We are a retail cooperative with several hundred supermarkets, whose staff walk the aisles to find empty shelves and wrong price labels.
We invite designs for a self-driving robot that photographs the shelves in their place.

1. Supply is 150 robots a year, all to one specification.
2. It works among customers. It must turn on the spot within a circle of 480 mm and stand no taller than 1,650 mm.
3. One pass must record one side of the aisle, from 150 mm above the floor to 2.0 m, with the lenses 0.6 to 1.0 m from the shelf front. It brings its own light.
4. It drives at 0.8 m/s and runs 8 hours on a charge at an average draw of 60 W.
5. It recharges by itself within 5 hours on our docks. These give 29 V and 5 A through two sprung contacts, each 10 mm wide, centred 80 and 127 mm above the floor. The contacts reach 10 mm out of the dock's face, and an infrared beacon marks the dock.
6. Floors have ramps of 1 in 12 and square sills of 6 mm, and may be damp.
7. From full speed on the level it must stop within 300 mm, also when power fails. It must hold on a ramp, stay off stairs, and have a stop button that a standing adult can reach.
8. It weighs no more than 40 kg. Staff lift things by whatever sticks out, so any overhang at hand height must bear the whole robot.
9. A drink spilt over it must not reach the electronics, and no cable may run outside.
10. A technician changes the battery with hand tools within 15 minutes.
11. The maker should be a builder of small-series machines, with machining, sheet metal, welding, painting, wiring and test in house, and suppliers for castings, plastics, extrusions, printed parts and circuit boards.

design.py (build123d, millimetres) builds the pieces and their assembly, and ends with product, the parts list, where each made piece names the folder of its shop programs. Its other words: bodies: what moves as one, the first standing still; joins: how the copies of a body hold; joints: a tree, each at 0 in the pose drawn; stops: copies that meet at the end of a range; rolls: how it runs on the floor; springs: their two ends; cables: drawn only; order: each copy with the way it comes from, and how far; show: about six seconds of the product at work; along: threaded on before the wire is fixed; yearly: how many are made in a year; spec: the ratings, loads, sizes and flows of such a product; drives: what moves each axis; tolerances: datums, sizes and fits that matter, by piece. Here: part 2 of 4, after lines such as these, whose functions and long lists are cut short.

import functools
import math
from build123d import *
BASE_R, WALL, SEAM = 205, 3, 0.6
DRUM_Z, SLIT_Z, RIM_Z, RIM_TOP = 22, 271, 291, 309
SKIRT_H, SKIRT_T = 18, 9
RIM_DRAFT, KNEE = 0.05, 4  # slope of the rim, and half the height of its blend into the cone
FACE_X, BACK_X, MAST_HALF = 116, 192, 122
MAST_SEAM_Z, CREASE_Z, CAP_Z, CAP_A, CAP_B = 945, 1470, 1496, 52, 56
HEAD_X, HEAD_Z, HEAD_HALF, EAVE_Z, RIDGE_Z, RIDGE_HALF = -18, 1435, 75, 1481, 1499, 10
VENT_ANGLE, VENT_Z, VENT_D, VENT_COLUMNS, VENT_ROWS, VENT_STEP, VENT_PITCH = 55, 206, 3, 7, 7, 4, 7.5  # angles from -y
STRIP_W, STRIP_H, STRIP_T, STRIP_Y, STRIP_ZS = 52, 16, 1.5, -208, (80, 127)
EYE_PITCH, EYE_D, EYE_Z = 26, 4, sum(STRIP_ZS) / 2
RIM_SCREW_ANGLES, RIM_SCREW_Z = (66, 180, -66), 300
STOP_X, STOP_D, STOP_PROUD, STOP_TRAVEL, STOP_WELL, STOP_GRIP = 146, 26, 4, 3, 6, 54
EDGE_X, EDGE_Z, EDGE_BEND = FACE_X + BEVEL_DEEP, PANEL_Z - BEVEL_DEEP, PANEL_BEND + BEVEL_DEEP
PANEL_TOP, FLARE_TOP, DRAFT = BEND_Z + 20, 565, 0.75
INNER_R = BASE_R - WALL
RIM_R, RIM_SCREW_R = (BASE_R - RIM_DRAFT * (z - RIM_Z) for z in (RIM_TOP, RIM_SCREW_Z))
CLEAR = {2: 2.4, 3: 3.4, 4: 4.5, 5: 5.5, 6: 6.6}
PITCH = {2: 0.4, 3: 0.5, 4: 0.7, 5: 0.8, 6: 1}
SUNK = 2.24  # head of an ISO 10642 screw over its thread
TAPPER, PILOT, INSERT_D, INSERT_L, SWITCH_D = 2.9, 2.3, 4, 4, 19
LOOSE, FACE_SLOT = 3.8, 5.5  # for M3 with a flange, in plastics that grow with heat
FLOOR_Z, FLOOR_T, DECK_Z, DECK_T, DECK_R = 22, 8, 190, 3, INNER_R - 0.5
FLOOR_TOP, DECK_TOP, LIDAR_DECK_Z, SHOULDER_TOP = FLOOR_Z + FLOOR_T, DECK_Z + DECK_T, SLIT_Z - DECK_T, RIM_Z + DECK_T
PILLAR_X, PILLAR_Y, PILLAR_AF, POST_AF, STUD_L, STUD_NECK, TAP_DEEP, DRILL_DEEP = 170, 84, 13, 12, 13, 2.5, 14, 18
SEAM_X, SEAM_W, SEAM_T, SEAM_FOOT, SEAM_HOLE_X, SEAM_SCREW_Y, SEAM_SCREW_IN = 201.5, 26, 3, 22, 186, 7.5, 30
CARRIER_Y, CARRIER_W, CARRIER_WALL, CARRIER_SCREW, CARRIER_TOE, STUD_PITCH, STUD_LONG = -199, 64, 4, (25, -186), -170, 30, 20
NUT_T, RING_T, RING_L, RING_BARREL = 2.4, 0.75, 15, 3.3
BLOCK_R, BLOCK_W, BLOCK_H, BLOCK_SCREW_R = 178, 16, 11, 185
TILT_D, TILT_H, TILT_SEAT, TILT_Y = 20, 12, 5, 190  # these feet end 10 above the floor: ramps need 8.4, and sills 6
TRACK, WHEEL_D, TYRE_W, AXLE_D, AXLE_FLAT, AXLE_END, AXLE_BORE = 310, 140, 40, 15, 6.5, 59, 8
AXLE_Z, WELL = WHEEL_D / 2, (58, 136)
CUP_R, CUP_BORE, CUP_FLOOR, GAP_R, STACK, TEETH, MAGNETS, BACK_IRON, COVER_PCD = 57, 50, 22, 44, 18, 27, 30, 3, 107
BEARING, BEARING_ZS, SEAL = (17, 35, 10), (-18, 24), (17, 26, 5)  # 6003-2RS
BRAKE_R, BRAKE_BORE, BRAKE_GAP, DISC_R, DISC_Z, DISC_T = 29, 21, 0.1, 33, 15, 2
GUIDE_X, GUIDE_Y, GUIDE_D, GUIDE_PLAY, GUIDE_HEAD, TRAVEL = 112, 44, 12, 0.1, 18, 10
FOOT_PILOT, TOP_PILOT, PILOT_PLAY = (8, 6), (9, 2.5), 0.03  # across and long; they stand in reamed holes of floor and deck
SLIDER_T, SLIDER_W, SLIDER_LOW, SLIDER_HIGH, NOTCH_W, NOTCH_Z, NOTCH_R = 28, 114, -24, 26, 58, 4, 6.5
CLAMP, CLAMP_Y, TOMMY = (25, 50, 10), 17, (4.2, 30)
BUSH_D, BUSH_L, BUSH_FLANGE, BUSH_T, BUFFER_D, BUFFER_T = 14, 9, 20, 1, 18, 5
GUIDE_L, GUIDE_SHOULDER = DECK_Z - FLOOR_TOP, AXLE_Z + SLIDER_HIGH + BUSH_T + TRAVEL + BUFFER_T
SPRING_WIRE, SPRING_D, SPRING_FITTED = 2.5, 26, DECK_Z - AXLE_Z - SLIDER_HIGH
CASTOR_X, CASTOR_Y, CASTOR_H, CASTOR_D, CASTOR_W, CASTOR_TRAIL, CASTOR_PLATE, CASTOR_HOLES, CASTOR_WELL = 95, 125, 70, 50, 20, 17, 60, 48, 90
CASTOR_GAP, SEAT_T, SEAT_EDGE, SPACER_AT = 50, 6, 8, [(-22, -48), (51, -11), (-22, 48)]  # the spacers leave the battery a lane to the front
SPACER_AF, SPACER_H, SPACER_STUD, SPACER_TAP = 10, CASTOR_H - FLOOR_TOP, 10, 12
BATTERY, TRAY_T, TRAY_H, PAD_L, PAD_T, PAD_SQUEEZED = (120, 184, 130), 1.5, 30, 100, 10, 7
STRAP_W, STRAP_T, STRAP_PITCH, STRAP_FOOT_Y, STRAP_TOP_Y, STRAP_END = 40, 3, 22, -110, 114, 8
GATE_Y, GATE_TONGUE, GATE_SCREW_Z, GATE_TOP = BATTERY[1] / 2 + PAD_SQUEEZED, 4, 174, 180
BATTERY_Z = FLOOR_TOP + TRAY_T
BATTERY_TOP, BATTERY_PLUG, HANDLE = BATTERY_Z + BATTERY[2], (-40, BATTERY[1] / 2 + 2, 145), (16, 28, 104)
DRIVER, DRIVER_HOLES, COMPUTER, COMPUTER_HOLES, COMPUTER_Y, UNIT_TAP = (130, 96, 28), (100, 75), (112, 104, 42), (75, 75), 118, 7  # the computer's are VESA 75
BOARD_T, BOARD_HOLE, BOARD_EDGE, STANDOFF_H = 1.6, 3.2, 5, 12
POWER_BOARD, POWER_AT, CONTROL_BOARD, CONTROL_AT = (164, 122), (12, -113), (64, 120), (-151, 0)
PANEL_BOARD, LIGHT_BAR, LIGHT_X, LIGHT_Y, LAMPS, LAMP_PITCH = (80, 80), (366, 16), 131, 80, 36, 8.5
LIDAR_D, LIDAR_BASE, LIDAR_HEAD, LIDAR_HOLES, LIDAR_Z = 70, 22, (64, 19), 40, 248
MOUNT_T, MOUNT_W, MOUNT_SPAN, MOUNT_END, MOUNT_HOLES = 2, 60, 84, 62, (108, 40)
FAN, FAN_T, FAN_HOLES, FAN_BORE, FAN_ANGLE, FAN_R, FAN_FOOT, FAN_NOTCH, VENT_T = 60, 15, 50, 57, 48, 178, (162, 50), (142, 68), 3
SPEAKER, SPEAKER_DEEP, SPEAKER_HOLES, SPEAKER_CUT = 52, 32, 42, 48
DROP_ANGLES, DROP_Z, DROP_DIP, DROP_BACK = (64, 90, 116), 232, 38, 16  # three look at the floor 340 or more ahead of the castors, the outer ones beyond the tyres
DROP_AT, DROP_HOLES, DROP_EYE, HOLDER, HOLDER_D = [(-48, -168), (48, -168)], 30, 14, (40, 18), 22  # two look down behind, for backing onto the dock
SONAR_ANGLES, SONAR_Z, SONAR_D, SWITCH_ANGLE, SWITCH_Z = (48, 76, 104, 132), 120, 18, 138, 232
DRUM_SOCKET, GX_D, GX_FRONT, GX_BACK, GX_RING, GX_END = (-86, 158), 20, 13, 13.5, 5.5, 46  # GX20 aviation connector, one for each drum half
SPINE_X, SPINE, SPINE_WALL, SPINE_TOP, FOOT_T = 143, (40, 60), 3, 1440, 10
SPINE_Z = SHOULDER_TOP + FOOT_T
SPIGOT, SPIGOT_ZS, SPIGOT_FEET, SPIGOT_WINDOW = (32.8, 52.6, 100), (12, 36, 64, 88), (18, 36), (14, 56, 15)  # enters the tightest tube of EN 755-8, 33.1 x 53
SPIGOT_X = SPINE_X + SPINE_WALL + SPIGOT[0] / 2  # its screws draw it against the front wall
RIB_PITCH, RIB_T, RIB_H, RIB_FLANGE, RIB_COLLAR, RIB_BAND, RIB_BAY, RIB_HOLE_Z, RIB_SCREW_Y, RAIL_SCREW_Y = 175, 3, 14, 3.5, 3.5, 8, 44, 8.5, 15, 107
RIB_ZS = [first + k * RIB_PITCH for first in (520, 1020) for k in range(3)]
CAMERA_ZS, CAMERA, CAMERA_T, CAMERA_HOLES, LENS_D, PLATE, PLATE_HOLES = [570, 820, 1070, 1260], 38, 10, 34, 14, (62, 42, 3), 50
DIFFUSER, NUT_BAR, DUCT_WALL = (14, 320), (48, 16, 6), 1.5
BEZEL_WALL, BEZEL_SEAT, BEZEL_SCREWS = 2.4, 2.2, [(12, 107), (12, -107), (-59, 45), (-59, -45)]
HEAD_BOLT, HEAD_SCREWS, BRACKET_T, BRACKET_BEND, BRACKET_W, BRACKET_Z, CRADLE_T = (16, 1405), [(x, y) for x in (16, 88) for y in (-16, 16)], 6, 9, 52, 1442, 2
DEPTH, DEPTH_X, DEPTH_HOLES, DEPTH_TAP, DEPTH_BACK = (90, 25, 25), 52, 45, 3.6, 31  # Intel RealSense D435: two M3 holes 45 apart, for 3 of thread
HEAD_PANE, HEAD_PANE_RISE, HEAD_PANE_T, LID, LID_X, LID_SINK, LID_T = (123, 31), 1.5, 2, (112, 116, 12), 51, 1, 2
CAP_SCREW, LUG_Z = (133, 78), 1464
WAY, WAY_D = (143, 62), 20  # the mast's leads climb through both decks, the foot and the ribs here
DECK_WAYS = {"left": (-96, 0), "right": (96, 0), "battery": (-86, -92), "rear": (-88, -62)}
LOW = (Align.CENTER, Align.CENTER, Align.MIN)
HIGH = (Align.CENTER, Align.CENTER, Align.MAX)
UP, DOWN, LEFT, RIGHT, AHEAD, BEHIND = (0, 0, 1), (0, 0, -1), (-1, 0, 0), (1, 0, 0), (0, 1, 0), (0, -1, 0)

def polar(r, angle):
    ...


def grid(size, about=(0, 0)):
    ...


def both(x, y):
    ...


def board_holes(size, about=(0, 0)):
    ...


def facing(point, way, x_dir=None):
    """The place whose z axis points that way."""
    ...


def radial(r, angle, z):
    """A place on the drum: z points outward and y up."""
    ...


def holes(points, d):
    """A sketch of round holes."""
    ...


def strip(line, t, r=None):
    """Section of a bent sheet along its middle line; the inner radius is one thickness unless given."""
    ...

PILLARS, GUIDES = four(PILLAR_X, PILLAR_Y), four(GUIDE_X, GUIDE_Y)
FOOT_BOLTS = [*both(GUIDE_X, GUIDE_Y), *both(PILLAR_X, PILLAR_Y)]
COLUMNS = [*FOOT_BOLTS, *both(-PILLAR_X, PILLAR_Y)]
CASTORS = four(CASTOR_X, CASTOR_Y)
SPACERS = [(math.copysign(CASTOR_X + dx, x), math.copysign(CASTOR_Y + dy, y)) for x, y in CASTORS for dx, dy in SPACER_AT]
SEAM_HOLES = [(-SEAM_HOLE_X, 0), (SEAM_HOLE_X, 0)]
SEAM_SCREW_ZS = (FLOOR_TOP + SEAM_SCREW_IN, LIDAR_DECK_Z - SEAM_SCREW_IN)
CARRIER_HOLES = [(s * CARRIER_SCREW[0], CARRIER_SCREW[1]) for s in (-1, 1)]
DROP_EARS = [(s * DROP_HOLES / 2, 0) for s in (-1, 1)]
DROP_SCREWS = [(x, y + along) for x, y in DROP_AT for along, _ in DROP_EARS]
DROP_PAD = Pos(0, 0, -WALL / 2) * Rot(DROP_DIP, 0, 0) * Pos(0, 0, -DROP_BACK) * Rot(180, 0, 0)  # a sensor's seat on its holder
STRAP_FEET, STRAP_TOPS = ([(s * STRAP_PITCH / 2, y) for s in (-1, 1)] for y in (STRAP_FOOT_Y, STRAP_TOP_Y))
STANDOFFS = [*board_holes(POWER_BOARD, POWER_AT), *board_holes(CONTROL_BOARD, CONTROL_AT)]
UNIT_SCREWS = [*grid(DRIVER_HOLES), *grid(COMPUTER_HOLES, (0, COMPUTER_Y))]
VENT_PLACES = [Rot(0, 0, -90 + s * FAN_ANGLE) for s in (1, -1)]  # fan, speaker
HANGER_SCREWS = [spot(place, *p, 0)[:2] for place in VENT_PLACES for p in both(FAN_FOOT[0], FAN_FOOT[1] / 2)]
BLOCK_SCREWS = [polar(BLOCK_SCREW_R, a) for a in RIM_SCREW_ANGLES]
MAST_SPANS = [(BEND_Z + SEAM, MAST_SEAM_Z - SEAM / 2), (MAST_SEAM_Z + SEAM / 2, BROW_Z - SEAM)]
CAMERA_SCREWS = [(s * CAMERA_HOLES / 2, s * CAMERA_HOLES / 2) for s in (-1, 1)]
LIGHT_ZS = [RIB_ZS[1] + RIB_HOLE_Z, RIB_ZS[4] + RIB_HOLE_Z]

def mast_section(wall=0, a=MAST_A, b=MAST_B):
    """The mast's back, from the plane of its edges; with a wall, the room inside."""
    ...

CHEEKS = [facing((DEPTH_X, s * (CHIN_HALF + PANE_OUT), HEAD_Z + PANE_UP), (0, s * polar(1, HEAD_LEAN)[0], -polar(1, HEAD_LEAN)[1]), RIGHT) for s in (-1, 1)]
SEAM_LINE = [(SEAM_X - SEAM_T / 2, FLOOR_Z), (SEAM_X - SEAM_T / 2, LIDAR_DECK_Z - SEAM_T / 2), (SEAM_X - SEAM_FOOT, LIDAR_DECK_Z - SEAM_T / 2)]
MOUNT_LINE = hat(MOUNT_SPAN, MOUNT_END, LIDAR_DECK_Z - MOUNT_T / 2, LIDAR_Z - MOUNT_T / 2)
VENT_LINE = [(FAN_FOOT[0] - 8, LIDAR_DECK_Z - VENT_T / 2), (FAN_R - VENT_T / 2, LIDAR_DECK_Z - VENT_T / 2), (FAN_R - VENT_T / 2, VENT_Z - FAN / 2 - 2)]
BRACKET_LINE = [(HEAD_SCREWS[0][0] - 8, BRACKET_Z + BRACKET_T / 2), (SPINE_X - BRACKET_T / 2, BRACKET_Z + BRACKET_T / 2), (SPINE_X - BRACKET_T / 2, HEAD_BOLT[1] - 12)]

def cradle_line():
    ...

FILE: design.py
def make_battery_pad():
    with BuildPart() as pad:
        with BuildSketch():
            RectangleRounded(STRAP_W - 4, PAD_L, 4)
        extrude(amount=PAD_T)
    return pad.part


def make_seam_strap():
    """Hangs from the lidar deck, lies in the notches of the plates below, and ties the drum's halves."""
    with BuildPart() as strap:
        with BuildSketch(Plane.XZ):
            add(strip(SEAM_LINE, SEAM_T))
        extrude(amount=SEAM_W / 2, both=True)
        extrude(holes(SEAM_HOLES[1:], CLEAR[3]), SLIT_Z, mode=Mode.SUBTRACT)
        extrude(Plane.YZ * holes([(s * SEAM_SCREW_Y, z) for s in (-1, 1) for z in SEAM_SCREW_ZS], 3), BASE_R, mode=Mode.SUBTRACT)
    return strap.part


def make_lidar_mount():
    with BuildPart() as mount:
        with BuildSketch(Plane.XZ):
            add(strip(MOUNT_LINE, MOUNT_T))
        extrude(amount=MOUNT_W / 2, both=True)
        extrude(holes(grid(MOUNT_HOLES), CLEAR[3]), SLIT_Z, mode=Mode.SUBTRACT)
        extrude(holes(grid((LIDAR_HOLES, LIDAR_HOLES)), CLEAR[3]), SLIT_Z, mode=Mode.SUBTRACT)
    return mount.part


def hanger(bore, pitch):
    with BuildPart(mode=Mode.PRIVATE) as bracket:
        with BuildSketch(Plane.XZ):
            add(strip(VENT_LINE, VENT_T))
        extrude(amount=FAN / 2 + 2, both=True)
        extrude(holes(both(FAN_FOOT[0], FAN_FOOT[1] / 2), CLEAR[3]), SLIT_Z, mode=Mode.SUBTRACT)
        with BuildSketch(Plane.YZ):
            add(holes([(0, VENT_Z)], bore))
            add(holes(grid((pitch, pitch), (0, VENT_Z)), 3))
        extrude(amount=BASE_R, mode=Mode.SUBTRACT)
    return bracket.part


def make_vent_bracket():
    return hanger(FAN_BORE, FAN_HOLES)


def make_speaker_bracket():
    return hanger(SPEAKER_CUT, SPEAKER_HOLES)


def make_head_bracket():
    """Bears the whole robot when it is lifted by the head."""
    with BuildPart() as bracket:
        with BuildSketch(Plane.XZ):
            add(strip(BRACKET_LINE, BRACKET_T, BRACKET_BEND))
        extrude(amount=BRACKET_W / 2, both=True)
        extrude(holes(HEAD_SCREWS, CLEAR[3]), RIDGE_Z, mode=Mode.SUBTRACT)
        extrude(Plane.YZ * holes([(s * HEAD_BOLT[0], HEAD_BOLT[1]) for s in (-1, 1)], CLEAR[5]), BASE_R, mode=Mode.SUBTRACT)
    return bracket.part


def make_camera_cradle():
    with BuildPart() as cradle:
        with BuildSketch(Plane.YZ.offset(DEPTH_X)):
            add(strip(cradle_line(), CRADLE_T))
        extrude(amount=DEPTH[0] / 2 - 2, both=True)
        extrude(holes(HEAD_SCREWS, CLEAR[3]), RIDGE_Z, mode=Mode.SUBTRACT)
        with Locations(*[cheek * Pos(s * DEPTH_HOLES / 2, 0, -DEPTH_BACK) for cheek in CHEEKS for s in (-1, 1)]):
            Cylinder(CLEAR[3] / 2, 3 * CRADLE_T, mode=Mode.SUBTRACT)
    return cradle.part


def make_camera_plate():
    with BuildPart() as plate:
        with BuildSketch():
            RectangleRounded(PLATE[1], PLATE[0], 4)
            add(holes(both(0, PLATE_HOLES / 2), CLEAR[3]), mode=Mode.SUBTRACT)
            add(holes(CAMERA_SCREWS, 2), mode=Mode.SUBTRACT)
        extrude(amount=PLATE[2])
    return plate.part


# ======== Suspension

GUIDE_ENDS = (-FOOT_PILOT[1], GUIDE_L + TOP_PILOT[1])


def make_guide_post():
    (low, high), shoulder = GUIDE_ENDS, GUIDE_SHOULDER - FLOOR_TOP
    r, head, foot, top = (GUIDE_D - GUIDE_PLAY) / 2, GUIDE_HEAD / 2, (FOOT_PILOT[0] - PILOT_PLAY) / 2, (TOP_PILOT[0] - PILOT_PLAY) / 2
    with BuildPart() as post:
        with BuildSketch(Plane.XZ):
            Polygon((0, low), (foot - 0.5, low), (foot, low + 0.5), (foot, 0), (r - 0.5, 0), (r, 0.5), (r, shoulder), (head - 0.5, shoulder), (head, shoulder + 0.5),
                    (head, GUIDE_L - 0.5), (head - 0.5, GUIDE_L), (top, GUIDE_L), (top, high - 0.5), (top - 0.5, high), (0, high), align=None)
        revolve(axis=Axis.Z)
        for d, end in ((5, facing((0, 0, low), DOWN)), (6, Pos(0, 0, high))):
            with Locations(end):
                Hole(d / 2, TAP_DEEP)
                Hole((d - PITCH[d]) / 2, DRILL_DEEP)
        with Locations(facing((0, 0, GUIDE_L - TOMMY[1]), RIGHT)):  # for a tommy bar while the screws are tightened
            Cylinder(TOMMY[0] / 2, 2 * GUIDE_HEAD, mode=Mode.SUBTRACT)
    return post.part


def carrier_outline():
    with BuildSketch(mode=Mode.PRIVATE) as outline:
        with Locations((0, (SLIDER_LOW + SLIDER_HIGH) / 2)):
            RectangleRounded(SLIDER_W, SLIDER_HIGH - SLIDER_LOW, 1)
        with Locations((0, NOTCH_Z + SLIDER_HIGH)):
            RectangleRounded(NOTCH_W, 2 * SLIDER_HIGH, NOTCH_R, mode=Mode.SUBTRACT)
        with Locations((0, NOTCH_Z)):
            SlotCenterToCenter(2 * NOTCH_Z, AXLE_D + 0.04, rotation=90, mode=Mode.SUBTRACT)
    return outline.sketch


def make_wheel_carrier():
    with BuildPart() as carrier:
        extrude(Plane.YZ * carrier_outline(), SLIDER_T / 2, both=True)
        with Locations(*[facing((0, y, z), way) for y in (-GUIDE_Y, GUIDE_Y) for z, way in ((SLIDER_HIGH, UP), (SLIDER_LOW, DOWN))]):
            CounterSinkHole(BUSH_D / 2, BUSH_D / 2 + 0.5, SLIDER_HIGH - SLIDER_LOW, 90)  # H7
        with Locations((0, -CLAMP_Y, NOTCH_Z), (0, CLAMP_Y, NOTCH_Z)):
            Hole(6 / 2, TAP_DEEP + 2)
            Hole((6 - PITCH[6]) / 2, NOTCH_Z - SLIDER_LOW)
    return carrier.part


def make_axle_clamp():
    """Bears on the axle's flat and stays clear of the carrier."""
    with BuildPart() as clamp:
        Box(*CLAMP, align=LOW)
        extrude(holes(both(0, CLAMP_Y), CLEAR[6]), CLAMP[2], mode=Mode.SUBTRACT)
    return clamp.part


def ring(bore, outside, height, z=0):
    with BuildPart(mode=Mode.PRIVATE) as part:
        with BuildSketch(Plane.XY.offset(z)):
            Circle(outside / 2)
            Circle(bore / 2, mode=Mode.SUBTRACT)
        extrude(amount=height)
    return part.part


def make_left_spring():
    return ring(SPRING_D - 2 * SPRING_WIRE, SPRING_D, SPRING_FITTED)


def make_right_spring():
    return ring(SPRING_D - 2 * SPRING_WIRE, SPRING_D, SPRING_FITTED)


# ======== Mast frame

def make_mast_foot():
    half = [(GUIDE_X - 10, GUIDE_Y + 8), (WAY[0] - 4, PILLAR_Y + 8), (PILLAR_X + 8, PILLAR_Y + 8), (SPINE_X + SPINE[0] + 6, SPINE[1] / 2)]
    with BuildPart() as foot:
        with BuildSketch() as outline:
            Polygon(*[(x, -y) for x, y in half], *half[::-1], align=None)
            fillet(outline.vertices(), 8)
            add(holes(both(*WAY), WAY_D), mode=Mode.SUBTRACT)
            add(holes(FOOT_BOLTS, CLEAR[6]), mode=Mode.SUBTRACT)
        extrude(amount=FOOT_T)
        with Locations(*[facing((x, y, 0), DOWN) for x, y in grid(SPIGOT_FEET, (SPIGOT_X, 0))]):
            CounterSinkHole(CLEAR[6] / 2, 6 * SUNK / 2 + 0.2, FOOT_T, 90)
    return foot.part


def spigot_outline(windows=False):
    with BuildSketch(mode=Mode.PRIVATE) as outline:
        if windows:
            with Locations((-SPIGOT_WINDOW[2], SPIGOT[2] / 2), (SPIGOT_WINDOW[2], SPIGOT[2] / 2)):
                SlotOverall(SPIGOT_WINDOW[1], SPIGOT_WINDOW[0], rotation=90)
        else:
            with Locations((0, SPIGOT[2] / 2)):
                RectangleRounded(SPIGOT[1], SPIGOT[2], 2)
    return outline.sketch


def make_spigot():
    """Stands on the foot, and joins the two spines."""
    with BuildPart() as spigot:
        extrude(Plane.YZ * spigot_outline(), SPIGOT[0] / 2, both=True)
        chamfer(spigot.edges().group_by(Axis.X)[0] + spigot.edges().group_by(Axis.X)[-1], 1)
        extrude(Plane.YZ * spigot_outline(True), SPIGOT[0], both=True, mode=Mode.SUBTRACT)
        with Locations(*[facing((-SPIGOT[0] / 2, 0, z), LEFT) for z in SPIGOT_ZS]):
            Hole(5 / 2, TAP_DEEP)
            Hole((5 - PITCH[5]) / 2, DRILL_DEEP)
        with Locations(*[facing((x, y, 0), DOWN) for x, y in grid(SPIGOT_FEET)]):
            Hole(6 / 2, TAP_DEEP)
            Hole((6 - PITCH[6]) / 2, DRILL_DEEP)
    return spigot.part


SPINE_SPANS = [(SPINE_Z + 0.5, MAST_SEAM_Z - SEAM / 2), (MAST_SEAM_Z + SEAM / 2, SPINE_TOP)]
SPIGOT_LEVELS = (SPINE_Z, MAST_SEAM_Z - SPIGOT[2] / 2)
SPIGOT_SCREWS = [(0, level + z) for level in SPIGOT_LEVELS for z in SPIGOT_ZS]
RIB_SCREWS = [(s * RIB_SCREW_Y, z + RIB_HOLE_Z) for z in RIB_ZS for s in (-1, 1)]
PLATE_SCREWS = [(0, z + s * PLATE_HOLES / 2) for z in CAMERA_ZS for s in (-1, 1)]
HEAD_BOLTS = [(s * HEAD_BOLT[0], HEAD_BOLT[1]) for s in (-1, 1)]


def spine(low, high):
    with BuildPart(mode=Mode.PRIVATE) as tube:
        with BuildSketch(Plane.XY.offset(low)):
            with Locations((SPINE_X + SPINE[0] / 2, 0)):
                RectangleRounded(*SPINE, 2)
                Rectangle(SPINE[0] - 2 * SPINE_WALL, SPINE[1] - 2 * SPINE_WALL, mode=Mode.SUBTRACT)
        extrude(amount=high - low)
        with BuildSketch(Plane.YZ.offset(SPINE_X)):
            for points, d in ((SPIGOT_SCREWS + HEAD_BOLTS, CLEAR[5]), (RIB_SCREWS + PLATE_SCREWS, 3)):
                add(holes(points, d))
        extrude(amount=SPINE_WALL, mode=Mode.SUBTRACT)
        with Locations(facing((SPINE_X, 0, HEAD_BOLT[1]), LEFT)):
            CounterSinkHole(CLEAR[3] / 2, 3 * SUNK / 2 + 0.1, SPINE_WALL, 90)
    return tube.part


def make_lower_spine():
    return spine(*SPINE_SPANS[0])


def make_upper_spine():
    return spine(*SPINE_SPANS[1])


def make_nut_bar():
    """Inside the spine; takes the head's bolts."""
    with BuildPart() as bar:
        with BuildSketch():
            RectangleRounded(*NUT_BAR[:2], 2)
            add(holes([(-HEAD_BOLT[0], 0), (HEAD_BOLT[0], 0)], 5), mode=Mode.SUBTRACT)
            add(holes([(0, 0)], 3), mode=Mode.SUBTRACT)
        extrude(amount=NUT_BAR[2])
    return bar.part


def make_cable_duct():
    """Takes the mast's leads through the foot and across the slit."""
    r, bore, length = WAY_D / 2 - 0.3, WAY_D / 2 - DUCT_WALL, SPINE_Z - LIDAR_DECK_Z + 1
    with BuildPart() as duct:
        with BuildSketch(Plane.XZ):
            Polygon((bore, 1), (bore + 1, 2), (r + 2, 2), (r + 2, 0), (r, 0), (r, 0.5 - length), (r - 0.4, -length), (bore, -length), align=None)
        revolve(axis=Axis.Z)
    return duct.part


def mast_taper(wall, start, end, way=1):
    """The room inside a cover between two heights, with draft; it narrows toward the end, or widens."""
    draft = way * abs(end - start) * math.tan(math.radians(DRAFT))
    return Solid.make_loft([(Pos(0, 0, z) * mast_section(w)).wire() for z, w in ((start, wall), (end, wall + draft))])


def rib_bay():
    """Lets a driver reach the collar's screws, and seats the light bars well behind their diffusers."""
    with BuildSketch(mode=Mode.PRIVATE) as bay:
        for y, x, half in ((0, SPINE_X - RIB_COLLAR, RIB_BAY), *[(s * LIGHT_Y, LIGHT_X, LIGHT_BAR[1] / 2 + 1) for s in (-1, 1)]):
            Polygon((EDGE_X - 1, y - half - 1), (x, y - half), (x, y + half), (EDGE_X - 1, y + half + 1), align=None)
        fillet(bay.vertices().filter_by_position(Axis.X, EDGE_X, SPINE_X), 0.8)
    return bay.sketch


RIB_HOLES = [(RAIL_SCREW_Y, LOOSE, EDGE_X + RIB_FLANGE), (LIGHT_Y, PILOT, LIGHT_X + 9), (RIB_SCREW_Y, LOOSE, SPINE_X)]  # place, size, far face


def make_mast_rib():
    """Slides over the spine, is bonded into a cover, and carries the rails and the light bars."""
    fit, opening = WALL + 0.1, (SPINE[0] + 0.6, SPINE[1] + 0.8)
    middle = (SPINE_X + opening[0] / 2, 0)
    with BuildPart() as rib:
        for points, size in (([(EDGE_X, 0)], (2 * RIB_FLANGE + 0.1, 2 * MAST_HALF, 1)),  # above the web: flange, light bar seats, their bosses, and the collar
                             (both(EDGE_X, LIGHT_Y), (2 * (LIGHT_X + RIB_T - EDGE_X), LIGHT_BAR[1] + 2 + 2 * RIB_T, RIB_T)),
                             (both(LIGHT_X, LIGHT_Y), (18, 6, 1)),
                             ([(middle[0] - 2, 0)], (opening[0] + 4 + 2 * RIB_T, opening[1] + 2 * RIB_T, RIB_T))):
            with BuildSketch(Plane.XY.offset(RIB_T)):
                with Locations(*points):
                    RectangleRounded(*size)
            extrude(amount=RIB_H - RIB_T, taper=DRAFT)
        add(mast_taper(fit, RIB_T, RIB_H), mode=Mode.INTERSECT)
        extrude(mast_section(fit), RIB_T)
        add(mast_taper(fit, 0, -RIB_BAND) - mast_taper(fit + 2.4, 0, -RIB_BAND, -1))  # glue band below the web
        for lean in (0, -0.015):  # a flat for the gate
            split(bisect_by=Plane((BACK_X - fit - 0.8, 0, 0), z_dir=(1, 0, lean)), keep=Keep.BOTTOM)
        extrude(rib_bay(), RIB_H, dir=UP, mode=Mode.SUBTRACT)
        extrude(holes(both(*WAY), WAY_D), RIB_T, mode=Mode.SUBTRACT)
        with BuildSketch():
            with Locations(middle):
                RectangleRounded(*opening, 1)
        extrude(amount=RIB_H, taper=-DRAFT, mode=Mode.SUBTRACT)
        with BuildSketch():  # the bosses are cored from below
            with Locations(*both(LIGHT_X + 5, LIGHT_Y)):
                SlotOverall(4.5, 2.2)
        extrude(amount=RIB_HOLE_Z - 3, taper=2, mode=Mode.SUBTRACT)
        for y, d, x in RIB_HOLES:
            extrude(Plane.YZ * holes([(-y, RIB_HOLE_Z), (y, RIB_HOLE_Z)], d), x + 1, mode=Mode.SUBTRACT)
    return rib.part


def make_rim_block():
    with BuildPart() as block:
        with Locations((BLOCK_R + 20, 0, 0)):
            Box(40, BLOCK_W, BLOCK_H, align=LOW)
        Cone(*[INNER_R - 0.1 - RIM_DRAFT * (DECK_T + z) for z in (0, BLOCK_H)], BLOCK_H, align=LOW, mode=Mode.INTERSECT)
        with Locations((BLOCK_SCREW_R, 0, BLOCK_H)):
            CounterBoreHole(LOOSE / 2, 4.2, BLOCK_H - 5, BLOCK_H)
        with Locations(radial(RIM_SCREW_R - WALL + 0.2, 0, RIM_SCREW_Z - SHOULDER_TOP)):
            Hole(INSERT_D / 2, 2 * INSERT_L)
    return block.part


# ======== Circuit boards

def board(size, points):
    with BuildPart(mode=Mode.PRIVATE) as bare:
        with BuildSketch():
            RectangleRounded(*size, 2)
            add(holes(points, BOARD_HOLE), mode=Mode.SUBTRACT)
        extrude(amount=BOARD_T)
    return bare.part


LIGHT_HOLES = [(k * RIB_PITCH, 0) for k in (-1, 0, 1)]


def make_power_board():
    return board(POWER_BOARD, board_holes(POWER_BOARD))


def make_controller_board():
    return board(CONTROL_BOARD, board_holes(CONTROL_BOARD))


def make_panel_board():
    return board(PANEL_BOARD, board_holes(PANEL_BOARD))


def make_light_bar():
    return board(LIGHT_BAR, LIGHT_HOLES)


# ======== Bought units, to the sizes that such units are sold in

def turned(*profile):
    with BuildPart(mode=Mode.PRIVATE) as part:
        with BuildSketch(Plane.XZ):
            Polygon(*profile, align=None)
        revolve(axis=Axis.Z)
    return part.part


def circle_of(count, r):
    return [polar(r, 360 * k / count) for k in range(count)]


# Hub motor: z runs outward along the axle from the middle of the tyre, x is up
STACK_Z, COVER_Z, AXLE_SEAT = BEARING_ZS[0] + BEARING[2], -TYRE_W / 2 - 4, GUIDE_X + SLIDER_T / 2 - TRACK / 2
COVER_SCREWS = circle_of(6, COVER_PCD / 2)
LEAD_Z = STACK_Z + AXLE_BORE / 2 + 1  # the leads leave the axle's bore here, just inside the bearing


def make_motor_axle():
    """Its shoulder seats on the carrier's outer face and sets the track; the clamp lies in its flat, and keeps it from walking out."""
    r, journal, collar, bore, end = AXLE_D / 2, BEARING[0] / 2, BRAKE_BORE / 2, AXLE_BORE / 2, BEARING_ZS[1] + BEARING[2]
    with BuildPart() as axle:
        add(turned((bore, -AXLE_END), (r - 0.5, -AXLE_END), (r, 0.5 - AXLE_END), (r, AXLE_SEAT), (journal, AXLE_SEAT), (journal, STACK_Z), (collar, STACK_Z),
                   (collar, BEARING_ZS[1]), (journal, BEARING_ZS[1]), (journal, end), (0, end), (0, LEAD_Z + bore), (bore, LEAD_Z + bore)))
        with Locations((AXLE_FLAT + 5, 0, AXLE_SEAT - SLIDER_T / 2)):
            Box(10, AXLE_D, CLAMP[0] + 1.5, mode=Mode.SUBTRACT)
        with Locations(facing((collar, 0, LEAD_Z), RIGHT)):
            Hole(bore - 0.5, collar)
    return axle.part


def make_motor_brake():
    """Coil, springs, armature and back plate; the stator sits on it. Drawn released."""
    bore, front, back = BRAKE_BORE / 2, DISC_Z - BRAKE_GAP, DISC_Z + DISC_T + BRAKE_GAP
    with BuildPart() as brake:
        add(turned((bore, STACK_Z), (BRAKE_R, STACK_Z), (BRAKE_R, front), (bore + 2.5, front), (bore + 2.5, back), (BRAKE_R, back), (BRAKE_R, CUP_FLOOR - 1), (bore, CUP_FLOOR - 1)))
        with BuildSketch(Plane.XY.offset(STACK_Z)):  # takes the leads past the bearing to the winding and the sensor board
            with Locations((BRAKE_R / 2, 0)):
                SlotOverall(BRAKE_R - 3, AXLE_BORE)
        extrude(amount=LEAD_Z + AXLE_BORE / 2 - STACK_Z, mode=Mode.SUBTRACT)
    return brake.part


def make_brake_disc():
    """Lined on both faces, and splined into the cup; the splines are left out."""
    return ring(BRAKE_BORE + 7, 2 * DISC_R, DISC_T, DISC_Z)


def make_motor_stator():
    with BuildPart() as stator:
        with BuildSketch(Plane.XY.offset(STACK_Z)):
            Circle(GAP_R)
            Circle(GAP_R - 2, mode=Mode.SUBTRACT)
            with PolarLocations(GAP_R, TEETH, 180 / TEETH):
                Rectangle(8, 2, mode=Mode.SUBTRACT)
            with PolarLocations(GAP_R - 9, TEETH):
                Rectangle(15, 3.6)
            Circle(BRAKE_R + 3)
            Circle(BRAKE_R, mode=Mode.SUBTRACT)
        extrude(amount=STACK)
    return stator.part


def make_motor_winding():
    with BuildPart() as winding:
        with Locations((0, 0, STACK_Z + STACK / 2)), PolarLocations(GAP_R - 7, TEETH):
            Box(9, 6.8, STACK + 8)
            Box(11, 3.6, STACK, mode=Mode.SUBTRACT)
        add(ring(2 * GAP_R - 26, 2 * GAP_R - 20, 2, STACK_Z - 4.5))
    return winding.part


def make_motor_sensor_board():
    """Three Hall sensors and the magnetic encoder."""
    return ring(BEARING[1] + 14, 2 * GAP_R - 10, BOARD_T, STACK_Z - 4.5 - BOARD_T)


def make_motor_magnets():
    with BuildPart() as magnets:
        with BuildSketch(Plane.XY.offset(STACK_Z - 1)):
            Circle(CUP_BORE)
            Circle(CUP_BORE - BACK_IRON, mode=Mode.SUBTRACT)
            with PolarLocations(GAP_R + 2, MAGNETS):
                Rectangle(3, 8.4)
        extrude(amount=STACK + 2)
    return magnets.part


def make_motor_cup():
    seat, half, end, face = BEARING[1] / 2, TYRE_W / 2, BEARING_ZS[1] + BEARING[2], CUP_FLOOR + 3
    with BuildPart() as cup:
        add(turned((CUP_BORE, -half), (CUP_R, -half), (CUP_R, CUP_FLOOR), (CUP_R - 3, face), (seat + 4, face), (seat + 4, end + 2), (seat + 3, end + 3), (0, end + 3),
                   (0, end + 1), (seat - 2, end + 1), (seat - 2, end), (seat, end), (seat, CUP_FLOOR), (CUP_BORE, CUP_FLOOR)))
        add(ring(2 * DISC_R, 2 * DISC_R + 6, CUP_FLOOR - DISC_Z, DISC_Z))  # drives the brake's disc
        with Locations((0, 0, CUP_FLOOR)), PolarLocations((DISC_R + CUP_BORE) / 2 + 1, 6, 30):
            Box(CUP_BORE - DISC_R, 3, 4, align=HIGH)
        with Locations(*[facing((x, y, -half), DOWN) for x, y in COVER_SCREWS]):
            Hole(3 / 2, 8)
    return cup.part


def make_motor_cover():
    seat, half = BEARING[1] / 2, TYRE_W / 2
    with BuildPart() as cover:
        add(turned((SEAL[1] / 2, COVER_Z), (CUP_R - 1, COVER_Z), (CUP_R, COVER_Z + 1), (CUP_R, -half), (CUP_BORE, -half), (CUP_BORE, 2 - half), (seat + 4, 2 - half),
                   (seat + 4, STACK_Z - 1), (seat, STACK_Z - 1), (seat, BEARING_ZS[0]), (SEAL[1] / 2, BEARING_ZS[0])))
        extrude(holes(COVER_SCREWS, CLEAR[3]), COVER_Z, mode=Mode.SUBTRACT)
    return cover.part


def make_encoder_ring():
    return ring(BEARING[1] + 8, BEARING[1] + 11, 5, BEARING_ZS[0])


def make_shaft_seal():
    return turned((SEAL[0] / 2 + 0.02, COVER_Z), (SEAL[1] / 2, COVER_Z), (SEAL[1] / 2, COVER_Z + SEAL[2]), (SEAL[1] / 2 - 1.2, COVER_Z + SEAL[2]),
                  (SEAL[1] / 2 - 1.2, COVER_Z + 1.5), (SEAL[0] / 2 + 1.2, COVER_Z + 1.5), (SEAL[0] / 2 + 0.02, COVER_Z + 4))


def make_tyre():
    with BuildPart() as tyre:
        add(ring(2 * CUP_R, WHEEL_D, TYRE_W, -TYRE_W / 2))
        fillet(tyre.edges().filter_by(GeomType.CIRCLE).group_by(SortBy.RADIUS)[-1], 7)
        for z in (-7, 5):  # tread grooves
            add(ring(WHEEL_D - 4, WHEEL_D + 2, 2, z), mode=Mode.SUBTRACT)
    return tyre.part


def make_bearing_inner_ring():
    return ring(BEARING[0], 23, BEARING[2])


def make_bearing_outer_ring():
    r, w = BEARING[1] / 2, BEARING[2]
    return turned((11.55, 0.3), (r - 2.6, 0.3), (r - 2.6, 0), (r, 0), (r, w), (r - 2.6, w), (r - 2.6, w - 0.3), (11.55, w - 0.3))


# Castor: the plate's top is z = 0 and the wheel trails toward -y
CASTOR_AXLE, CASTOR_T, CASTOR_CROWN = CASTOR_D / 2 - CASTOR_H, 2, -10


def make_castor_plate():
    with BuildPart() as plate:
        with BuildSketch():
            RectangleRounded(CASTOR_PLATE, CASTOR_PLATE, 5)
            add(holes(grid((CASTOR_HOLES, CASTOR_HOLES)), 6.2), mode=Mode.SUBTRACT)
        extrude(amount=-CASTOR_T)
        low = CASTOR_CROWN - CASTOR_T - 0.1  # ball race and king pin
        add(turned((0, -CASTOR_T), (15, -CASTOR_T), (18, CASTOR_CROWN + 4.05), (4, CASTOR_CROWN + 4.05), (4, low), (6, low), (4, low - 1.8), (0, low - 1.8)))
    return plate.part


def make_castor_fork():
    inside = CASTOR_W + 4
    with BuildPart() as fork:
        with BuildSketch(Plane.YZ):
            Polygon((20, CASTOR_CROWN), (-20, CASTOR_CROWN), (-CASTOR_TRAIL - 7, CASTOR_AXLE), (-CASTOR_TRAIL - 3, CASTOR_AXLE - 7), (6 - CASTOR_TRAIL, CASTOR_AXLE - 6),
                    (20, CASTOR_CROWN - 6), align=None)
        extrude(amount=inside / 2 + CASTOR_T, both=True)
        with Locations((0, 0, CASTOR_CROWN - CASTOR_T)):
            Box(inside, 2 * CASTOR_D, CASTOR_H, align=HIGH, mode=Mode.SUBTRACT)
        with Locations((0, 0, CASTOR_CROWN)):
            Cone(20, 18, 4, align=LOW)
            Cylinder(4.1, 10, mode=Mode.SUBTRACT)
        with Locations(facing((0, -CASTOR_TRAIL, CASTOR_AXLE), RIGHT)):
            Cylinder(3, inside + 1)
        with Locations(*[facing((s * (inside / 2 + CASTOR_T), -CASTOR_TRAIL, CASTOR_AXLE), (s, 0, 0)) for s in (-1, 1)]):
            Cylinder(5, 2, align=LOW)
    return fork.part


def make_castor_wheel():
    with BuildPart() as wheel:
        Cylinder(CASTOR_D / 2, CASTOR_W)
        fillet(wheel.edges().filter_by(GeomType.CIRCLE), 4)
        Cylinder(7, CASTOR_W + 3.6)
        Hole(3.1)
    return wheel.part


def studded_spacer(d, af, length, stud, tap):
    with BuildPart(mode=Mode.PRIVATE) as spacer:
        with BuildSketch():
            RegularPolygon(af / 2, 6, major_radius=False)
        extrude(amount=length)
        Cylinder(d / 2, stud, align=HIGH)
        with Locations((0, 0, length)):
            Hole(d / 2, tap)
    return spacer.part


def make_castor_spacer():
    return studded_spacer(6, SPACER_AF, SPACER_H, SPACER_STUD, SPACER_TAP)


def make_guide_bush():
    r, low = (BUSH_D + 0.04) / 2, BUSH_T - BUSH_L  # oversize for an H7 bore
    return turned((GUIDE_D / 2 + 0.02, low), (r - 0.5, low), (r, low + 0.8), (r, 0), (BUSH_FLANGE / 2, 0), (BUSH_FLANGE / 2, BUSH_T), (GUIDE_D / 2 + 0.02, BUSH_T))


def make_rubber_buffer():
    return ring(GUIDE_D - 0.5, BUFFER_D, BUFFER_T)


def make_battery():
    with BuildPart() as battery:
        Box(*BATTERY, align=LOW)
        fillet(battery.edges(), 4)
        with Locations(Vector(BATTERY_PLUG) - Vector(0, 0, BATTERY_Z)):
            Box(27, 3, 12, align=(Align.CENTER, Align.MAX, Align.CENTER))  # XT60 socket, shrouded
        with BuildSketch(Plane.YZ.offset(-BATTERY_PLUG[0])):  # handle
            with Locations((BATTERY[1] / 2, BATTERY[2] / 2)):
                RectangleRounded(2 * HANDLE[1], HANDLE[2], 12)
                RectangleRounded(2 * HANDLE[1] - 10, HANDLE[2] - 14, 7, mode=Mode.SUBTRACT)
        extrude(amount=HANDLE[0] / 2, both=True)
    return battery.part


def finned_box(size, pitch):
    with BuildPart(mode=Mode.PRIVATE) as unit:
        with BuildSketch():
            RectangleRounded(*size[:2], 3)
        extrude(amount=size[2])
        with Locations((0, 0, size[2])), GridLocations(1, 9, 1, int(size[1] // 9) - 1):
            Box(size[0] - 24, 5, 5, align=HIGH, mode=Mode.SUBTRACT)  # cooling fins
        with Locations(*[facing((x, y, 0), DOWN) for x, y in grid(pitch)]):
            Hole(4 / 2, UNIT_TAP)
    return unit.part


SOCKET_Z, SOCKET_OUT = 20, 5
DRIVER_END, COMPUTER_END = DRIVER[0] / 2 + SOCKET_OUT, COMPUTER[0] / 2 + SOCKET_OUT


def make_motor_driver():
    with BuildPart() as driver:
        add(finned_box(DRIVER, DRIVER_HOLES))
        with Locations((0, 0, SOCKET_Z)):
            Box(2 * DRIVER_END, 44, 10)  # terminal blocks: motors, supply and CAN
    return driver.part


def make_computer():
    with BuildPart() as computer:
        add(finned_box(COMPUTER, COMPUTER_HOLES))
        with Locations((0, 0, SOCKET_Z)):
            Box(2 * COMPUTER_END, 56, 14)  # USB, supply, sound and aerial sockets
    return computer.part


def make_lidar_base():
    with BuildPart() as base:
        Cylinder(LIDAR_D / 2, LIDAR_BASE, align=LOW)
        with Locations((0, 0, LIDAR_BASE)):
            Cylinder(8, 6, align=LOW)  # motor and bearing of the head
        with Locations((0, LIDAR_D / 2, 8)):
            Box(12, 1.6, 5)
        with Locations(*[facing((x, y, 0), DOWN) for x, y in grid((LIDAR_HOLES, LIDAR_HOLES))]):
            Hole(3 / 2, 6)
    return base.part


def make_lidar_head():
    with BuildPart() as head:
        Cylinder(LIDAR_HEAD[0] / 2, LIDAR_HEAD[1], align=LOW)
        fillet(head.edges().group_by(Axis.Z)[-1], 2)
        Cylinder(8.03, 6, align=LOW, mode=Mode.SUBTRACT)
        with Locations(*[facing((x, LIDAR_HEAD[0] / 2, 11), AHEAD) for x in (-9, 9)]):
            Cylinder(5, 10, mode=Mode.SUBTRACT)  # sender and receiver
    return head.part


def square_flange(side, pitch, hole):
    with BuildSketch(mode=Mode.PRIVATE) as flange:
        RectangleRounded(side, side, 4)
        add(holes(grid((pitch, pitch)), hole), mode=Mode.SUBTRACT)
    return flange.sketch


def make_fan_frame():
    with BuildPart() as frame:
        extrude(square_flange(FAN, FAN_HOLES, 4.3), FAN_T)
        Hole(FAN_BORE / 2)
        Cylinder(14, 2.4, align=LOW)
        Cylinder(1.5, 9, align=LOW)
        with PolarLocations(21, 3, 90):
            Box(17, 3.6, 2.4, align=LOW)
    return frame.part


def make_fan_rotor():
    with BuildPart() as rotor:
        with Locations((0, 0, 8.5)), PolarLocations(20, 7):
            Box(14, 13, 1, rotation=(40, 0, 0))
        with Locations((0, 0, 2.8)):
            Cylinder(14.5, FAN_T - 3.4, align=LOW)
            Cylinder(1.53, 6.3, align=LOW, mode=Mode.SUBTRACT)
    return rotor.part


def make_speaker():
    with BuildPart() as speaker:
        extrude(square_flange(SPEAKER, SPEAKER_HOLES, CLEAR[3]), 2)
        add(turned((0, 0), (SPEAKER_CUT / 2 - 0.5, 0), (16, -18), (20, -18), (20, -SPEAKER_DEEP), (0, -SPEAKER_DEEP)))
        add(turned((0, 2), (22, 2), (8, -8), (0, -5)), mode=Mode.SUBTRACT)
    return speaker.part


def make_drop_sensor():
    with BuildPart() as sensor:
        with BuildSketch():
            SlotCenterToCenter(DROP_HOLES, 8)
            add(holes(DROP_EARS, CLEAR[3]), mode=Mode.SUBTRACT)
        extrude(amount=2)
        Box(20, 16, 12, align=LOW)
        Cylinder(DROP_EYE / 2 - 2, 2, align=HIGH)
    return sensor.part


def make_ultrasonic_sensor():
    return turned((0, 1.5), (SONAR_D / 2 + 1, 1.5), (SONAR_D / 2 + 2, 0), (SONAR_D / 2, 0), (SONAR_D / 2, -WALL - 1), (SONAR_D / 2 - 1, -WALL - 3), (SONAR_D / 2 - 1, -16), (0, -16))


def make_dock_receiver():
    return turned((0, 3.8), (1.7, 3.8), (1.7, 2.2), (3, 2.2), (3, -2), (4, -2), (4, -7), (0, -7))


def make_bumper_edge():
    with BuildPart() as edge:
        with BuildSketch(Plane.XZ) as section:
            with Locations((BASE_R, DRUM_Z)):
                Rectangle(SKIRT_T, SKIRT_H, align=Align.MIN)
            fillet(section.vertices().group_by(Axis.X)[-1], 3)
            with Locations((BASE_R + SKIRT_T / 2, DRUM_Z + SKIRT_H / 2)):
                SlotOverall(10, 3, rotation=90, mode=Mode.SUBTRACT)  # the switching chamber
        revolve(axis=Axis.Z, revolution_arc=180)
        split(bisect_by=Plane((0, SEAM / 2, 0), z_dir=AHEAD))
    return edge.part

def make_main_switch():
    r = SWITCH_D / 2
    return turned((0, 2.3), (r - 2.25, 2.3), (r - 2.25, 2), (r + 1, 2), (r + 1.5, 0), (r, 0), (r, -16), (r - 1, -16), (r - 1, -30), (5, -30), (5, -37), (0, -37))


def hexagon_nut(d, af, t):
    with BuildPart(mode=Mode.PRIVATE) as nut:
        with BuildSketch():
            RegularPolygon(af / 2, 6, major_radius=False)
            Circle(d / 2, mode=Mode.SUBTRACT)
        extrude(amount=t)
    return nut.part


def make_switch_nut():
    return hexagon_nut(SWITCH_D, 22, 3)


def make_drum_socket():
    """Its flange lies on the deck at z = 0, and the plug comes from +z. Contacts and key are left out."""
    r = GX_D / 2
    return turned((0, -GX_BACK), (6, -GX_BACK), (6, -8.5), (r, -8.5), (r, -2.5), (r + 2, -2.5), (r + 2, 0), (r, 0), (r, GX_FRONT - 0.4), (r - 0.4, GX_FRONT), (8.5, GX_FRONT), (8.5, 1), (0, 1))


def make_socket_nut():
    return hexagon_nut(GX_D, 23, 2)


def make_drum_plug():
    """With its screwed ring and its cable clamp."""
    r, back = GX_D / 2, GX_FRONT + 3.6
    return turned((0, 1.5), (8.35, 1.5), (8.35, GX_FRONT), (r, GX_FRONT), (r, GX_RING), (11.75, GX_RING), (11.75, back), (10.5, back), (10.5, GX_END - 11), (7, GX_END - 8), (7, GX_END), (0, GX_END))


def make_stop_button_body():
    r = SWITCH_D / 2
    return turned((4.05, 1.5), (r + 2.5, 1.5), (r + 2.5, 0), (r, 0), (r, -12), (r - 1, -12), (r - 1, -28), (0, -28), (0, -16), (5.5, -16), (5.5, -8), (4.05, -8))


def make_stop_button_head():
    r, low, top = STOP_D / 2, 1.5 + STOP_TRAVEL, STOP_WELL + STOP_PROUD
    return turned((0, top), (r - 2, top), (r, top - 1.5), (r, low), (4, low), (4, -8), (5.4, -8), (5.4, -10), (0, -10))


def make_shelf_camera():
    with BuildPart() as camera:
        with BuildSketch():
            RectangleRounded(CAMERA, CAMERA, 2)
            add(holes(CAMERA_SCREWS, CLEAR[2]), mode=Mode.SUBTRACT)
        extrude(amount=CAMERA_T)
        reach = SPINE_X - PLATE[2] - FACE_X - 1
        add(turned((0, CAMERA_T), (6, CAMERA_T), (6, reach - 6), (LENS_D / 2, reach - 6), (LENS_D / 2, reach), (5, reach), (4, reach - 1.5), (0, reach - 0.8)))  # M12 x 0.5 lens
    return camera.part


def make_depth_camera():
    with BuildPart() as camera:
        with BuildSketch():
            SlotOverall(DEPTH[0], DEPTH[1])
        extrude(amount=DEPTH[2])
        with Locations(*[(x, 0, DEPTH[2]) for x in (-32, -17, 4, 33)]):
            Hole(4.5, 1)
        with Locations(*[facing((s * DEPTH_HOLES / 2, 0, 0), DOWN) for s in (-1, 1)]):
            Hole(3 / 2, DEPTH_TAP)
    return camera.part


def make_grommet():
    """Pushed in from above; its tapered lip springs out under the deck."""
    r, bore, rim, lip, low = WAY_D / 2, 15 / 2, 25 / 2, 0.8, -DECK_T - 3
    return turned((bore, 1.6), (bore + 0.4, 2), (rim - 0.8, 2), (rim, 1.2), (rim, 0), (r, 0), (r, -DECK_T), (r + lip, -DECK_T), (r - 0.5, low), (bore + 0.4, low), (bore, low + 0.4))


def make_ring_terminal():
    with BuildPart() as terminal:
        with BuildSketch():
            Circle(5.7 / 2)
            Rectangle(5.5, 2.8, align=(Align.MIN, Align.CENTER))
            Circle(3.2 / 2, mode=Mode.SUBTRACT)
        extrude(amount=RING_T)
        with Locations(facing((5, 0, RING_BARREL / 2), RIGHT)):
            Cylinder(RING_BARREL / 2 + 0.5, RING_L - 5, align=LOW)  # barrel in its sleeve
    return terminal.part


def make_aerial():
    with BuildPart() as aerial:
        Box(46, 12, 1, align=LOW)
    return aerial.part


def make_standoff():
    return studded_spacer(3, 5.5, STANDOFF_H, 6, 6)


def make_insert():
    return ring(3, INSERT_D, INSERT_L, -INSERT_L)


def make_stud():
    return turned((0, 0), (2.25, 0), (2.25, 0.8), (1.5, 0.8), (1.5, STUD_LONG - 0.4), (1.15, STUD_LONG), (0, STUD_LONG))


def make_nut():
    return hexagon_nut(3, 5.5, NUT_T)


HEADS = {"ISO4762": {6: (10, 6, 5)}, "ISO7380": {3: (5.7, 1.65, 2), 4: (7.6, 2.2, 2.5), 5: (9.5, 2.75, 3), 6: (10.5, 3.3, 4)},
         "FLANGED": {3: (6.9, 1.65, 2), 5: (11.8, 2.75, 3), 6: (13.6, 3.3, 4)},
         "ISO10642": {3: (3 * SUNK, 0, 2), 6: (6 * SUNK, 0, 4)}, "ISO7045": {2: (4, 1.6, 1.3)}, "TAPPING": {TAPPER: (5.5, 2.4, 2)}}  # across, high, drive


@functools.cache
def screw(name):
    kind, size = name.split()
    d, length = (float(v) for v in size.lstrip("M").split("x"))
    across, high, drive = HEADS[kind][d]
    r, rim = d / 2, across / 2
    tip = [(0, -length), (0.3, -length), (r, 0.8 * d - length)] if kind == "TAPPING" else [(0, -length), (0.78 * r, -length), (r, 0.11 * d - length)]
    head = {"ISO10642": [(r, r - rim), (rim, 0)], "ISO4762": [(r, 0), (rim, 0), (rim, high - 0.6), (rim - 0.5, high)]}.get(
        kind, [(r, 0), (rim, 0), (rim, 0.2 * high), (0.82 * rim, 0.62 * high), (0.5 * rim, high)])
    with BuildPart(mode=Mode.PRIVATE) as part:
        add(turned(*tip, *head, (0, high)))
        with BuildSketch(Plane.XY.offset(high)):
            RegularPolygon(drive / 2, 6, major_radius=False)
        extrude(amount=-0.4 * d, mode=Mode.SUBTRACT)
    return part.part


# ======== Where the copies stand

def on(points, z, way=UP):
    return [facing((x, y, z), way, RIGHT) for x, y in points]


def on_face(points, x, way=LEFT):
    """Places on a plane across the mast; the piece's y is up."""
    return [facing((x, y, z), way, BEHIND if way == LEFT else AHEAD) for y, z in points]


def each(places, inner):
    return [place * other for place in places for other in inner]


HERE = [Location()]
SLIDERS = [Pos(s * GUIDE_X, 0, AXLE_Z) for s in (-1, 1)]
MOTORS = [facing((s * TRACK / 2, 0, AXLE_Z), (s, 0, 0), UP) for s in (-1, 1)]
CASTOR_TOPS = on(CASTORS, CASTOR_H)
FAN_SEATS = [place * facing((FAN_R, 0, VENT_Z), RIGHT, AHEAD) for place in VENT_PLACES]
CAMERA_SEATS = on_face([(0, z) for z in CAMERA_ZS], SPINE_X - PLATE[2])
LIGHT_SEATS = [facing((LIGHT_X, s * LIGHT_Y, z), LEFT, UP) for z in LIGHT_ZS for s in (-1, 1)]
DEPTH_SEATS = [cheek * Pos(0, 0, -DEPTH_BACK) for cheek in CHEEKS]
RING_Y = CARRIER_Y + CARRIER_WALL + NUT_T
STUDS = [(s * STUD_PITCH / 2, z) for z in STRIP_ZS for s in (-1, 1)]
SWITCH_SEAT, STOP_SEAT = radial(BASE_R, SWITCH_ANGLE, SWITCH_Z), Pos(STOP_X, 0, CAP_Z - STOP_WELL)
BOARD_Z, PANEL_BOARD_Z = DECK_TOP + STANDOFF_H, EDGE_Z - WALL
POST_SEAT = BRACKET_Z + BRACKET_T + CRADLE_T
RAILS = [[facing((FACE_X, 0, high), DOWN, BEHIND), facing((FACE_X, 0, low), UP, AHEAD)] for low, high in MAST_SPANS]
SPRINGS = on(GUIDES, AXLE_Z + SLIDER_HIGH)
HOLDERS = [radial(BASE_R, a, DROP_Z) for a in DROP_ANGLES]
DROPS_AHEAD, DROPS_BEHIND = each(HOLDERS, [DROP_PAD]), [facing((x, y, FLOOR_TOP), UP, AHEAD) for x, y in DROP_AT]
SOCKET_SEATS = on(both(*DRUM_SOCKET), DECK_TOP, DOWN)

AT = {
    "Floor plate": [Pos(0, 0, FLOOR_Z)],
    "Castor bracket": [facing((x, y, CASTOR_H + SEAT_T * (x * y < 0)), UP if x * y > 0 else DOWN, RIGHT if x > 0 else LEFT) for x, y in CASTORS],
    "Castor spacer": on(SPACERS, FLOOR_TOP),
    "Castor plate": CASTOR_TOPS,
    "Castor fork": CASTOR_TOPS,
    "Castor wheel": each(CASTOR_TOPS, [facing((0, -CASTOR_TRAIL, CASTOR_AXLE), RIGHT)]),
    "Castor screw": each(CASTOR_TOPS, on(grid((CASTOR_HOLES, CASTOR_HOLES)), -CASTOR_T, DOWN)),
    "Bracket screw": on(SPACERS, CASTOR_H + SEAT_T),
    "Battery": [Pos(0, 0, BATTERY_Z)],
    "Battery gate": [facing((0, GATE_Y, 0), AHEAD, LEFT)],
    "Battery pad": [facing((0, GATE_Y, BATTERY_Z + BATTERY[2] / 2), BEHIND, RIGHT)],
    "Gate screw": [facing((0, GATE_Y + STRAP_T, GATE_SCREW_Z), AHEAD)],
    "Strap screw": on(STRAP_FEET, FLOOR_Z, DOWN),
    "Strap top screw": on(STRAP_TOPS, DECK_Z - STRAP_T, DOWN),
    "Wheel carrier": SLIDERS,
    "Axle clamp": each(SLIDERS, [Pos(0, 0, AXLE_FLAT)]),
    "Clamp screw": each(SLIDERS, on(both(0, CLAMP_Y), AXLE_FLAT + CLAMP[2])),
    "Guide bush": each(SLIDERS, on(both(0, GUIDE_Y), SLIDER_HIGH) + on(both(0, GUIDE_Y), SLIDER_LOW, DOWN)),
    "Guide post": on(GUIDES, FLOOR_TOP),
    "Lower buffer": on(GUIDES, FLOOR_TOP),
    "Upper buffer": on(GUIDES, GUIDE_SHOULDER - BUFFER_T),
    "Left spring": SPRINGS[:2],
    "Right spring": SPRINGS[2:],
    "Bearing inner ring": each(MOTORS, [Pos(0, 0, z) for z in BEARING_ZS]),
    "Bearing outer ring": each(MOTORS, [Pos(0, 0, z) for z in BEARING_ZS]),
    "Motor cover screw": each(MOTORS, on(COVER_SCREWS, COVER_Z, DOWN)),
    "Deck pillar": on(PILLARS, FLOOR_TOP),
    "Tilt foot": on([*PILLARS, *both(0, TILT_Y)], FLOOR_Z, DOWN),
    "Floor screw": on(PILLARS, FLOOR_Z - TILT_SEAT, DOWN),  # these hold four of the feet too
    "Tilt foot screw": on(both(0, TILT_Y), FLOOR_Z - TILT_SEAT, DOWN),
    "Post screw": on(GUIDES, FLOOR_Z, DOWN),
    "Drop holder": HOLDERS,
    "Drop sensor": DROPS_AHEAD + DROPS_BEHIND,
    "Holder screw": each(DROPS_AHEAD, on(DROP_EARS, 2)),
    "Drop sensor screw": on(DROP_SCREWS, FLOOR_TOP + 2),
    "Charging strip": [facing((0, STRIP_Y, z), BEHIND, RIGHT) for z in STRIP_ZS],
    "Contact stud": [facing((x, STRIP_Y, z), AHEAD) for x, z in STUDS],
    "Contact nut": [facing((x, CARRIER_Y + CARRIER_WALL, z), AHEAD) for x, z in STUDS]
                   + [facing((x, RING_Y + RING_T * (x > 0), z), AHEAD) for x, z in STUDS],  # the second nuts lock the first
    "Ring terminal": [facing((STUD_PITCH / 2, RING_Y, z), AHEAD, LEFT) for z in STRIP_ZS],
    "Dock receiver": [facing((s * EYE_PITCH / 2, CARRIER_Y + CARRIER_WALL - 2, EYE_Z), BEHIND) for s in (-1, 1)],
    "Carrier screw": on(CARRIER_HOLES, FLOOR_TOP + CARRIER_WALL),
    "Electronics deck": [Pos(0, 0, DECK_Z)],
    "Motor driver": [Pos(0, 0, DECK_TOP)],
    "Computer": [Pos(0, COMPUTER_Y, DECK_TOP)],
    "Unit screw": on(UNIT_SCREWS, DECK_Z, DOWN),
    "Drum socket": SOCKET_SEATS,
    "Socket nut": each(SOCKET_SEATS, [Pos(0, 0, DECK_T)]),
    "Drum plug": SOCKET_SEATS,
    "Standoff": on(STANDOFFS, DECK_TOP),
    "Power board": on([POWER_AT], BOARD_Z),
    "Controller board": on([CONTROL_AT], BOARD_Z),
    "Board screw": on(STANDOFFS, BOARD_Z + BOARD_T),
    "Upper pillar": on(COLUMNS, DECK_TOP),
    "Deck screw": on(both(-GUIDE_X, GUIDE_Y), DECK_TOP) + on(both(-PILLAR_X, PILLAR_Y), SHOULDER_TOP),
    "Seam strap": [Rot(0, 0, 180), Location()],
    "Seam strap screw": on(SEAM_HOLES, LIDAR_DECK_Z - SEAM_T, DOWN),
    "Lidar deck": [Pos(0, 0, LIDAR_DECK_Z)],
    "Lidar collar": [Pos(0, 0, SLIT_Z)],
    "Lidar base": [Pos(0, 0, LIDAR_Z)],
    "Lidar head": [Pos(0, 0, LIDAR_Z + LIDAR_BASE + 0.4)],
    "Lidar screw": on(grid((LIDAR_HOLES, LIDAR_HOLES)), LIDAR_Z - MOUNT_T, DOWN),
    "Mount screw": on(grid(MOUNT_HOLES), LIDAR_DECK_Z - MOUNT_T, DOWN),
    "Vent bracket": VENT_PLACES[:1],
    "Speaker bracket": VENT_PLACES[1:],
    "Fan frame": FAN_SEATS[:1],
    "Fan rotor": FAN_SEATS[:1],
    "Fan screw": each(FAN_SEATS[:1], on(grid((FAN_HOLES, FAN_HOLES)), FAN_T)),
    "Speaker": FAN_SEATS[1:],
    "Speaker screw": each(FAN_SEATS[1:], on(grid((SPEAKER_HOLES, SPEAKER_HOLES)), 2)),
    "Hanger screw": on(HANGER_SCREWS, LIDAR_DECK_Z - VENT_T, DOWN),
    "Slit post": on(COLUMNS, SLIT_Z),
    "Shoulder deck": [Pos(0, 0, RIM_Z)],
    "Rim block": [Location((0, 0, SHOULDER_TOP), a) for a in RIM_SCREW_ANGLES],
    "Rim insert": [radial(RIM_SCREW_R - WALL - 0.3, a, RIM_SCREW_Z) for a in RIM_SCREW_ANGLES],
    "Block screw": on(BLOCK_SCREWS, SHOULDER_TOP + 5),
    "Mast foot": [Pos(0, 0, SHOULDER_TOP)],
    "Spigot": [Pos(SPIGOT_X, 0, z) for z in SPIGOT_LEVELS],
    "Spigot foot screw": on(grid(SPIGOT_FEET, (SPIGOT_X, 0)), SHOULDER_TOP + 0.2, DOWN),
    "Spine screw": on_face(SPIGOT_SCREWS, SPINE_X),
    "Foot screw": on(FOOT_BOLTS, SPINE_Z),
    "Panel carrier": [Pos(0, 0, PANEL_BOARD_Z)],
    "Panel board": [Pos(0, 0, PANEL_BOARD_Z)],
    "Panel board screw": on(board_holes(PANEL_BOARD), PANEL_BOARD_Z + BOARD_T),
    "Aerial": on(both(-10, 76), PANEL_BOARD_Z),
    "Rim screw": [radial(RIM_SCREW_R + 0.2, a, RIM_SCREW_Z) for a in RIM_SCREW_ANGLES],
    "Mast rib": [Pos(0, 0, z) for z in RIB_ZS],
    "Lower rail": RAILS[0],
    "Upper rail": RAILS[1],
    "Rail screw": on_face([(s * RAIL_SCREW_Y, z + RIB_HOLE_Z) for z in RIB_ZS for s in (-1, 1)], EDGE_X + RIB_FLANGE, RIGHT),
    "Light bar": LIGHT_SEATS,
    "Light bar screw": each(LIGHT_SEATS, on(LIGHT_HOLES, BOARD_T)),
    "Rib screw": on_face(RIB_SCREWS, SPINE_X - RIB_COLLAR),
    "Camera plate": on_face([(0, z) for z in CAMERA_ZS], SPINE_X),
    "Shelf camera": CAMERA_SEATS,
    "Camera screw": each(CAMERA_SEATS, on(CAMERA_SCREWS, CAMERA_T)),
    "Camera plate screw": on_face(PLATE_SCREWS, SPINE_X - PLATE[2]),
    "Bezel screw": on(BEZEL_SCREWS, EDGE_Z + BEZEL_SEAT),
    "Depth camera": DEPTH_SEATS,
    "Depth camera screw": each(DEPTH_SEATS, on([(s * DEPTH_HOLES / 2, 0) for s in (-1, 1)], -CRADLE_T, DOWN)),
    "Lid insert": on(HEAD_SCREWS, POST_SEAT, DOWN),
    "Head screw": on(HEAD_SCREWS, HEAD_Z + 2, DOWN),
    "Head window": [CHEEKS[0] * Pos(0, 0, -HEAD_PANE_T), CHEEKS[1] * Rot(180, 0, 0)],
    "Stop button body": [STOP_SEAT],
    "Stop button head": [STOP_SEAT],
    "Switch nut": [STOP_SEAT * Pos(0, 0, -WALL) * Rot(180, 0, 0), SWITCH_SEAT * Pos(0, 0, -WALL - 0.4) * Rot(180, 0, 0)],
    "Cap screw": on(both(*CAP_SCREW), LUG_Z, DOWN),
    "Nut bar": on_face([(0, HEAD_BOLT[1])], SPINE_X + SPINE_WALL + NUT_BAR[2]),
    "Nut bar screw": on_face([(0, HEAD_BOLT[1])], SPINE_X + 0.1),
    "Cable duct": on(both(*WAY), SPINE_Z),
    "Grommet": on(DECK_WAYS.values(), DECK_TOP),
    "Head bolt": on_face(HEAD_BOLTS, SPINE_X - BRACKET_T),
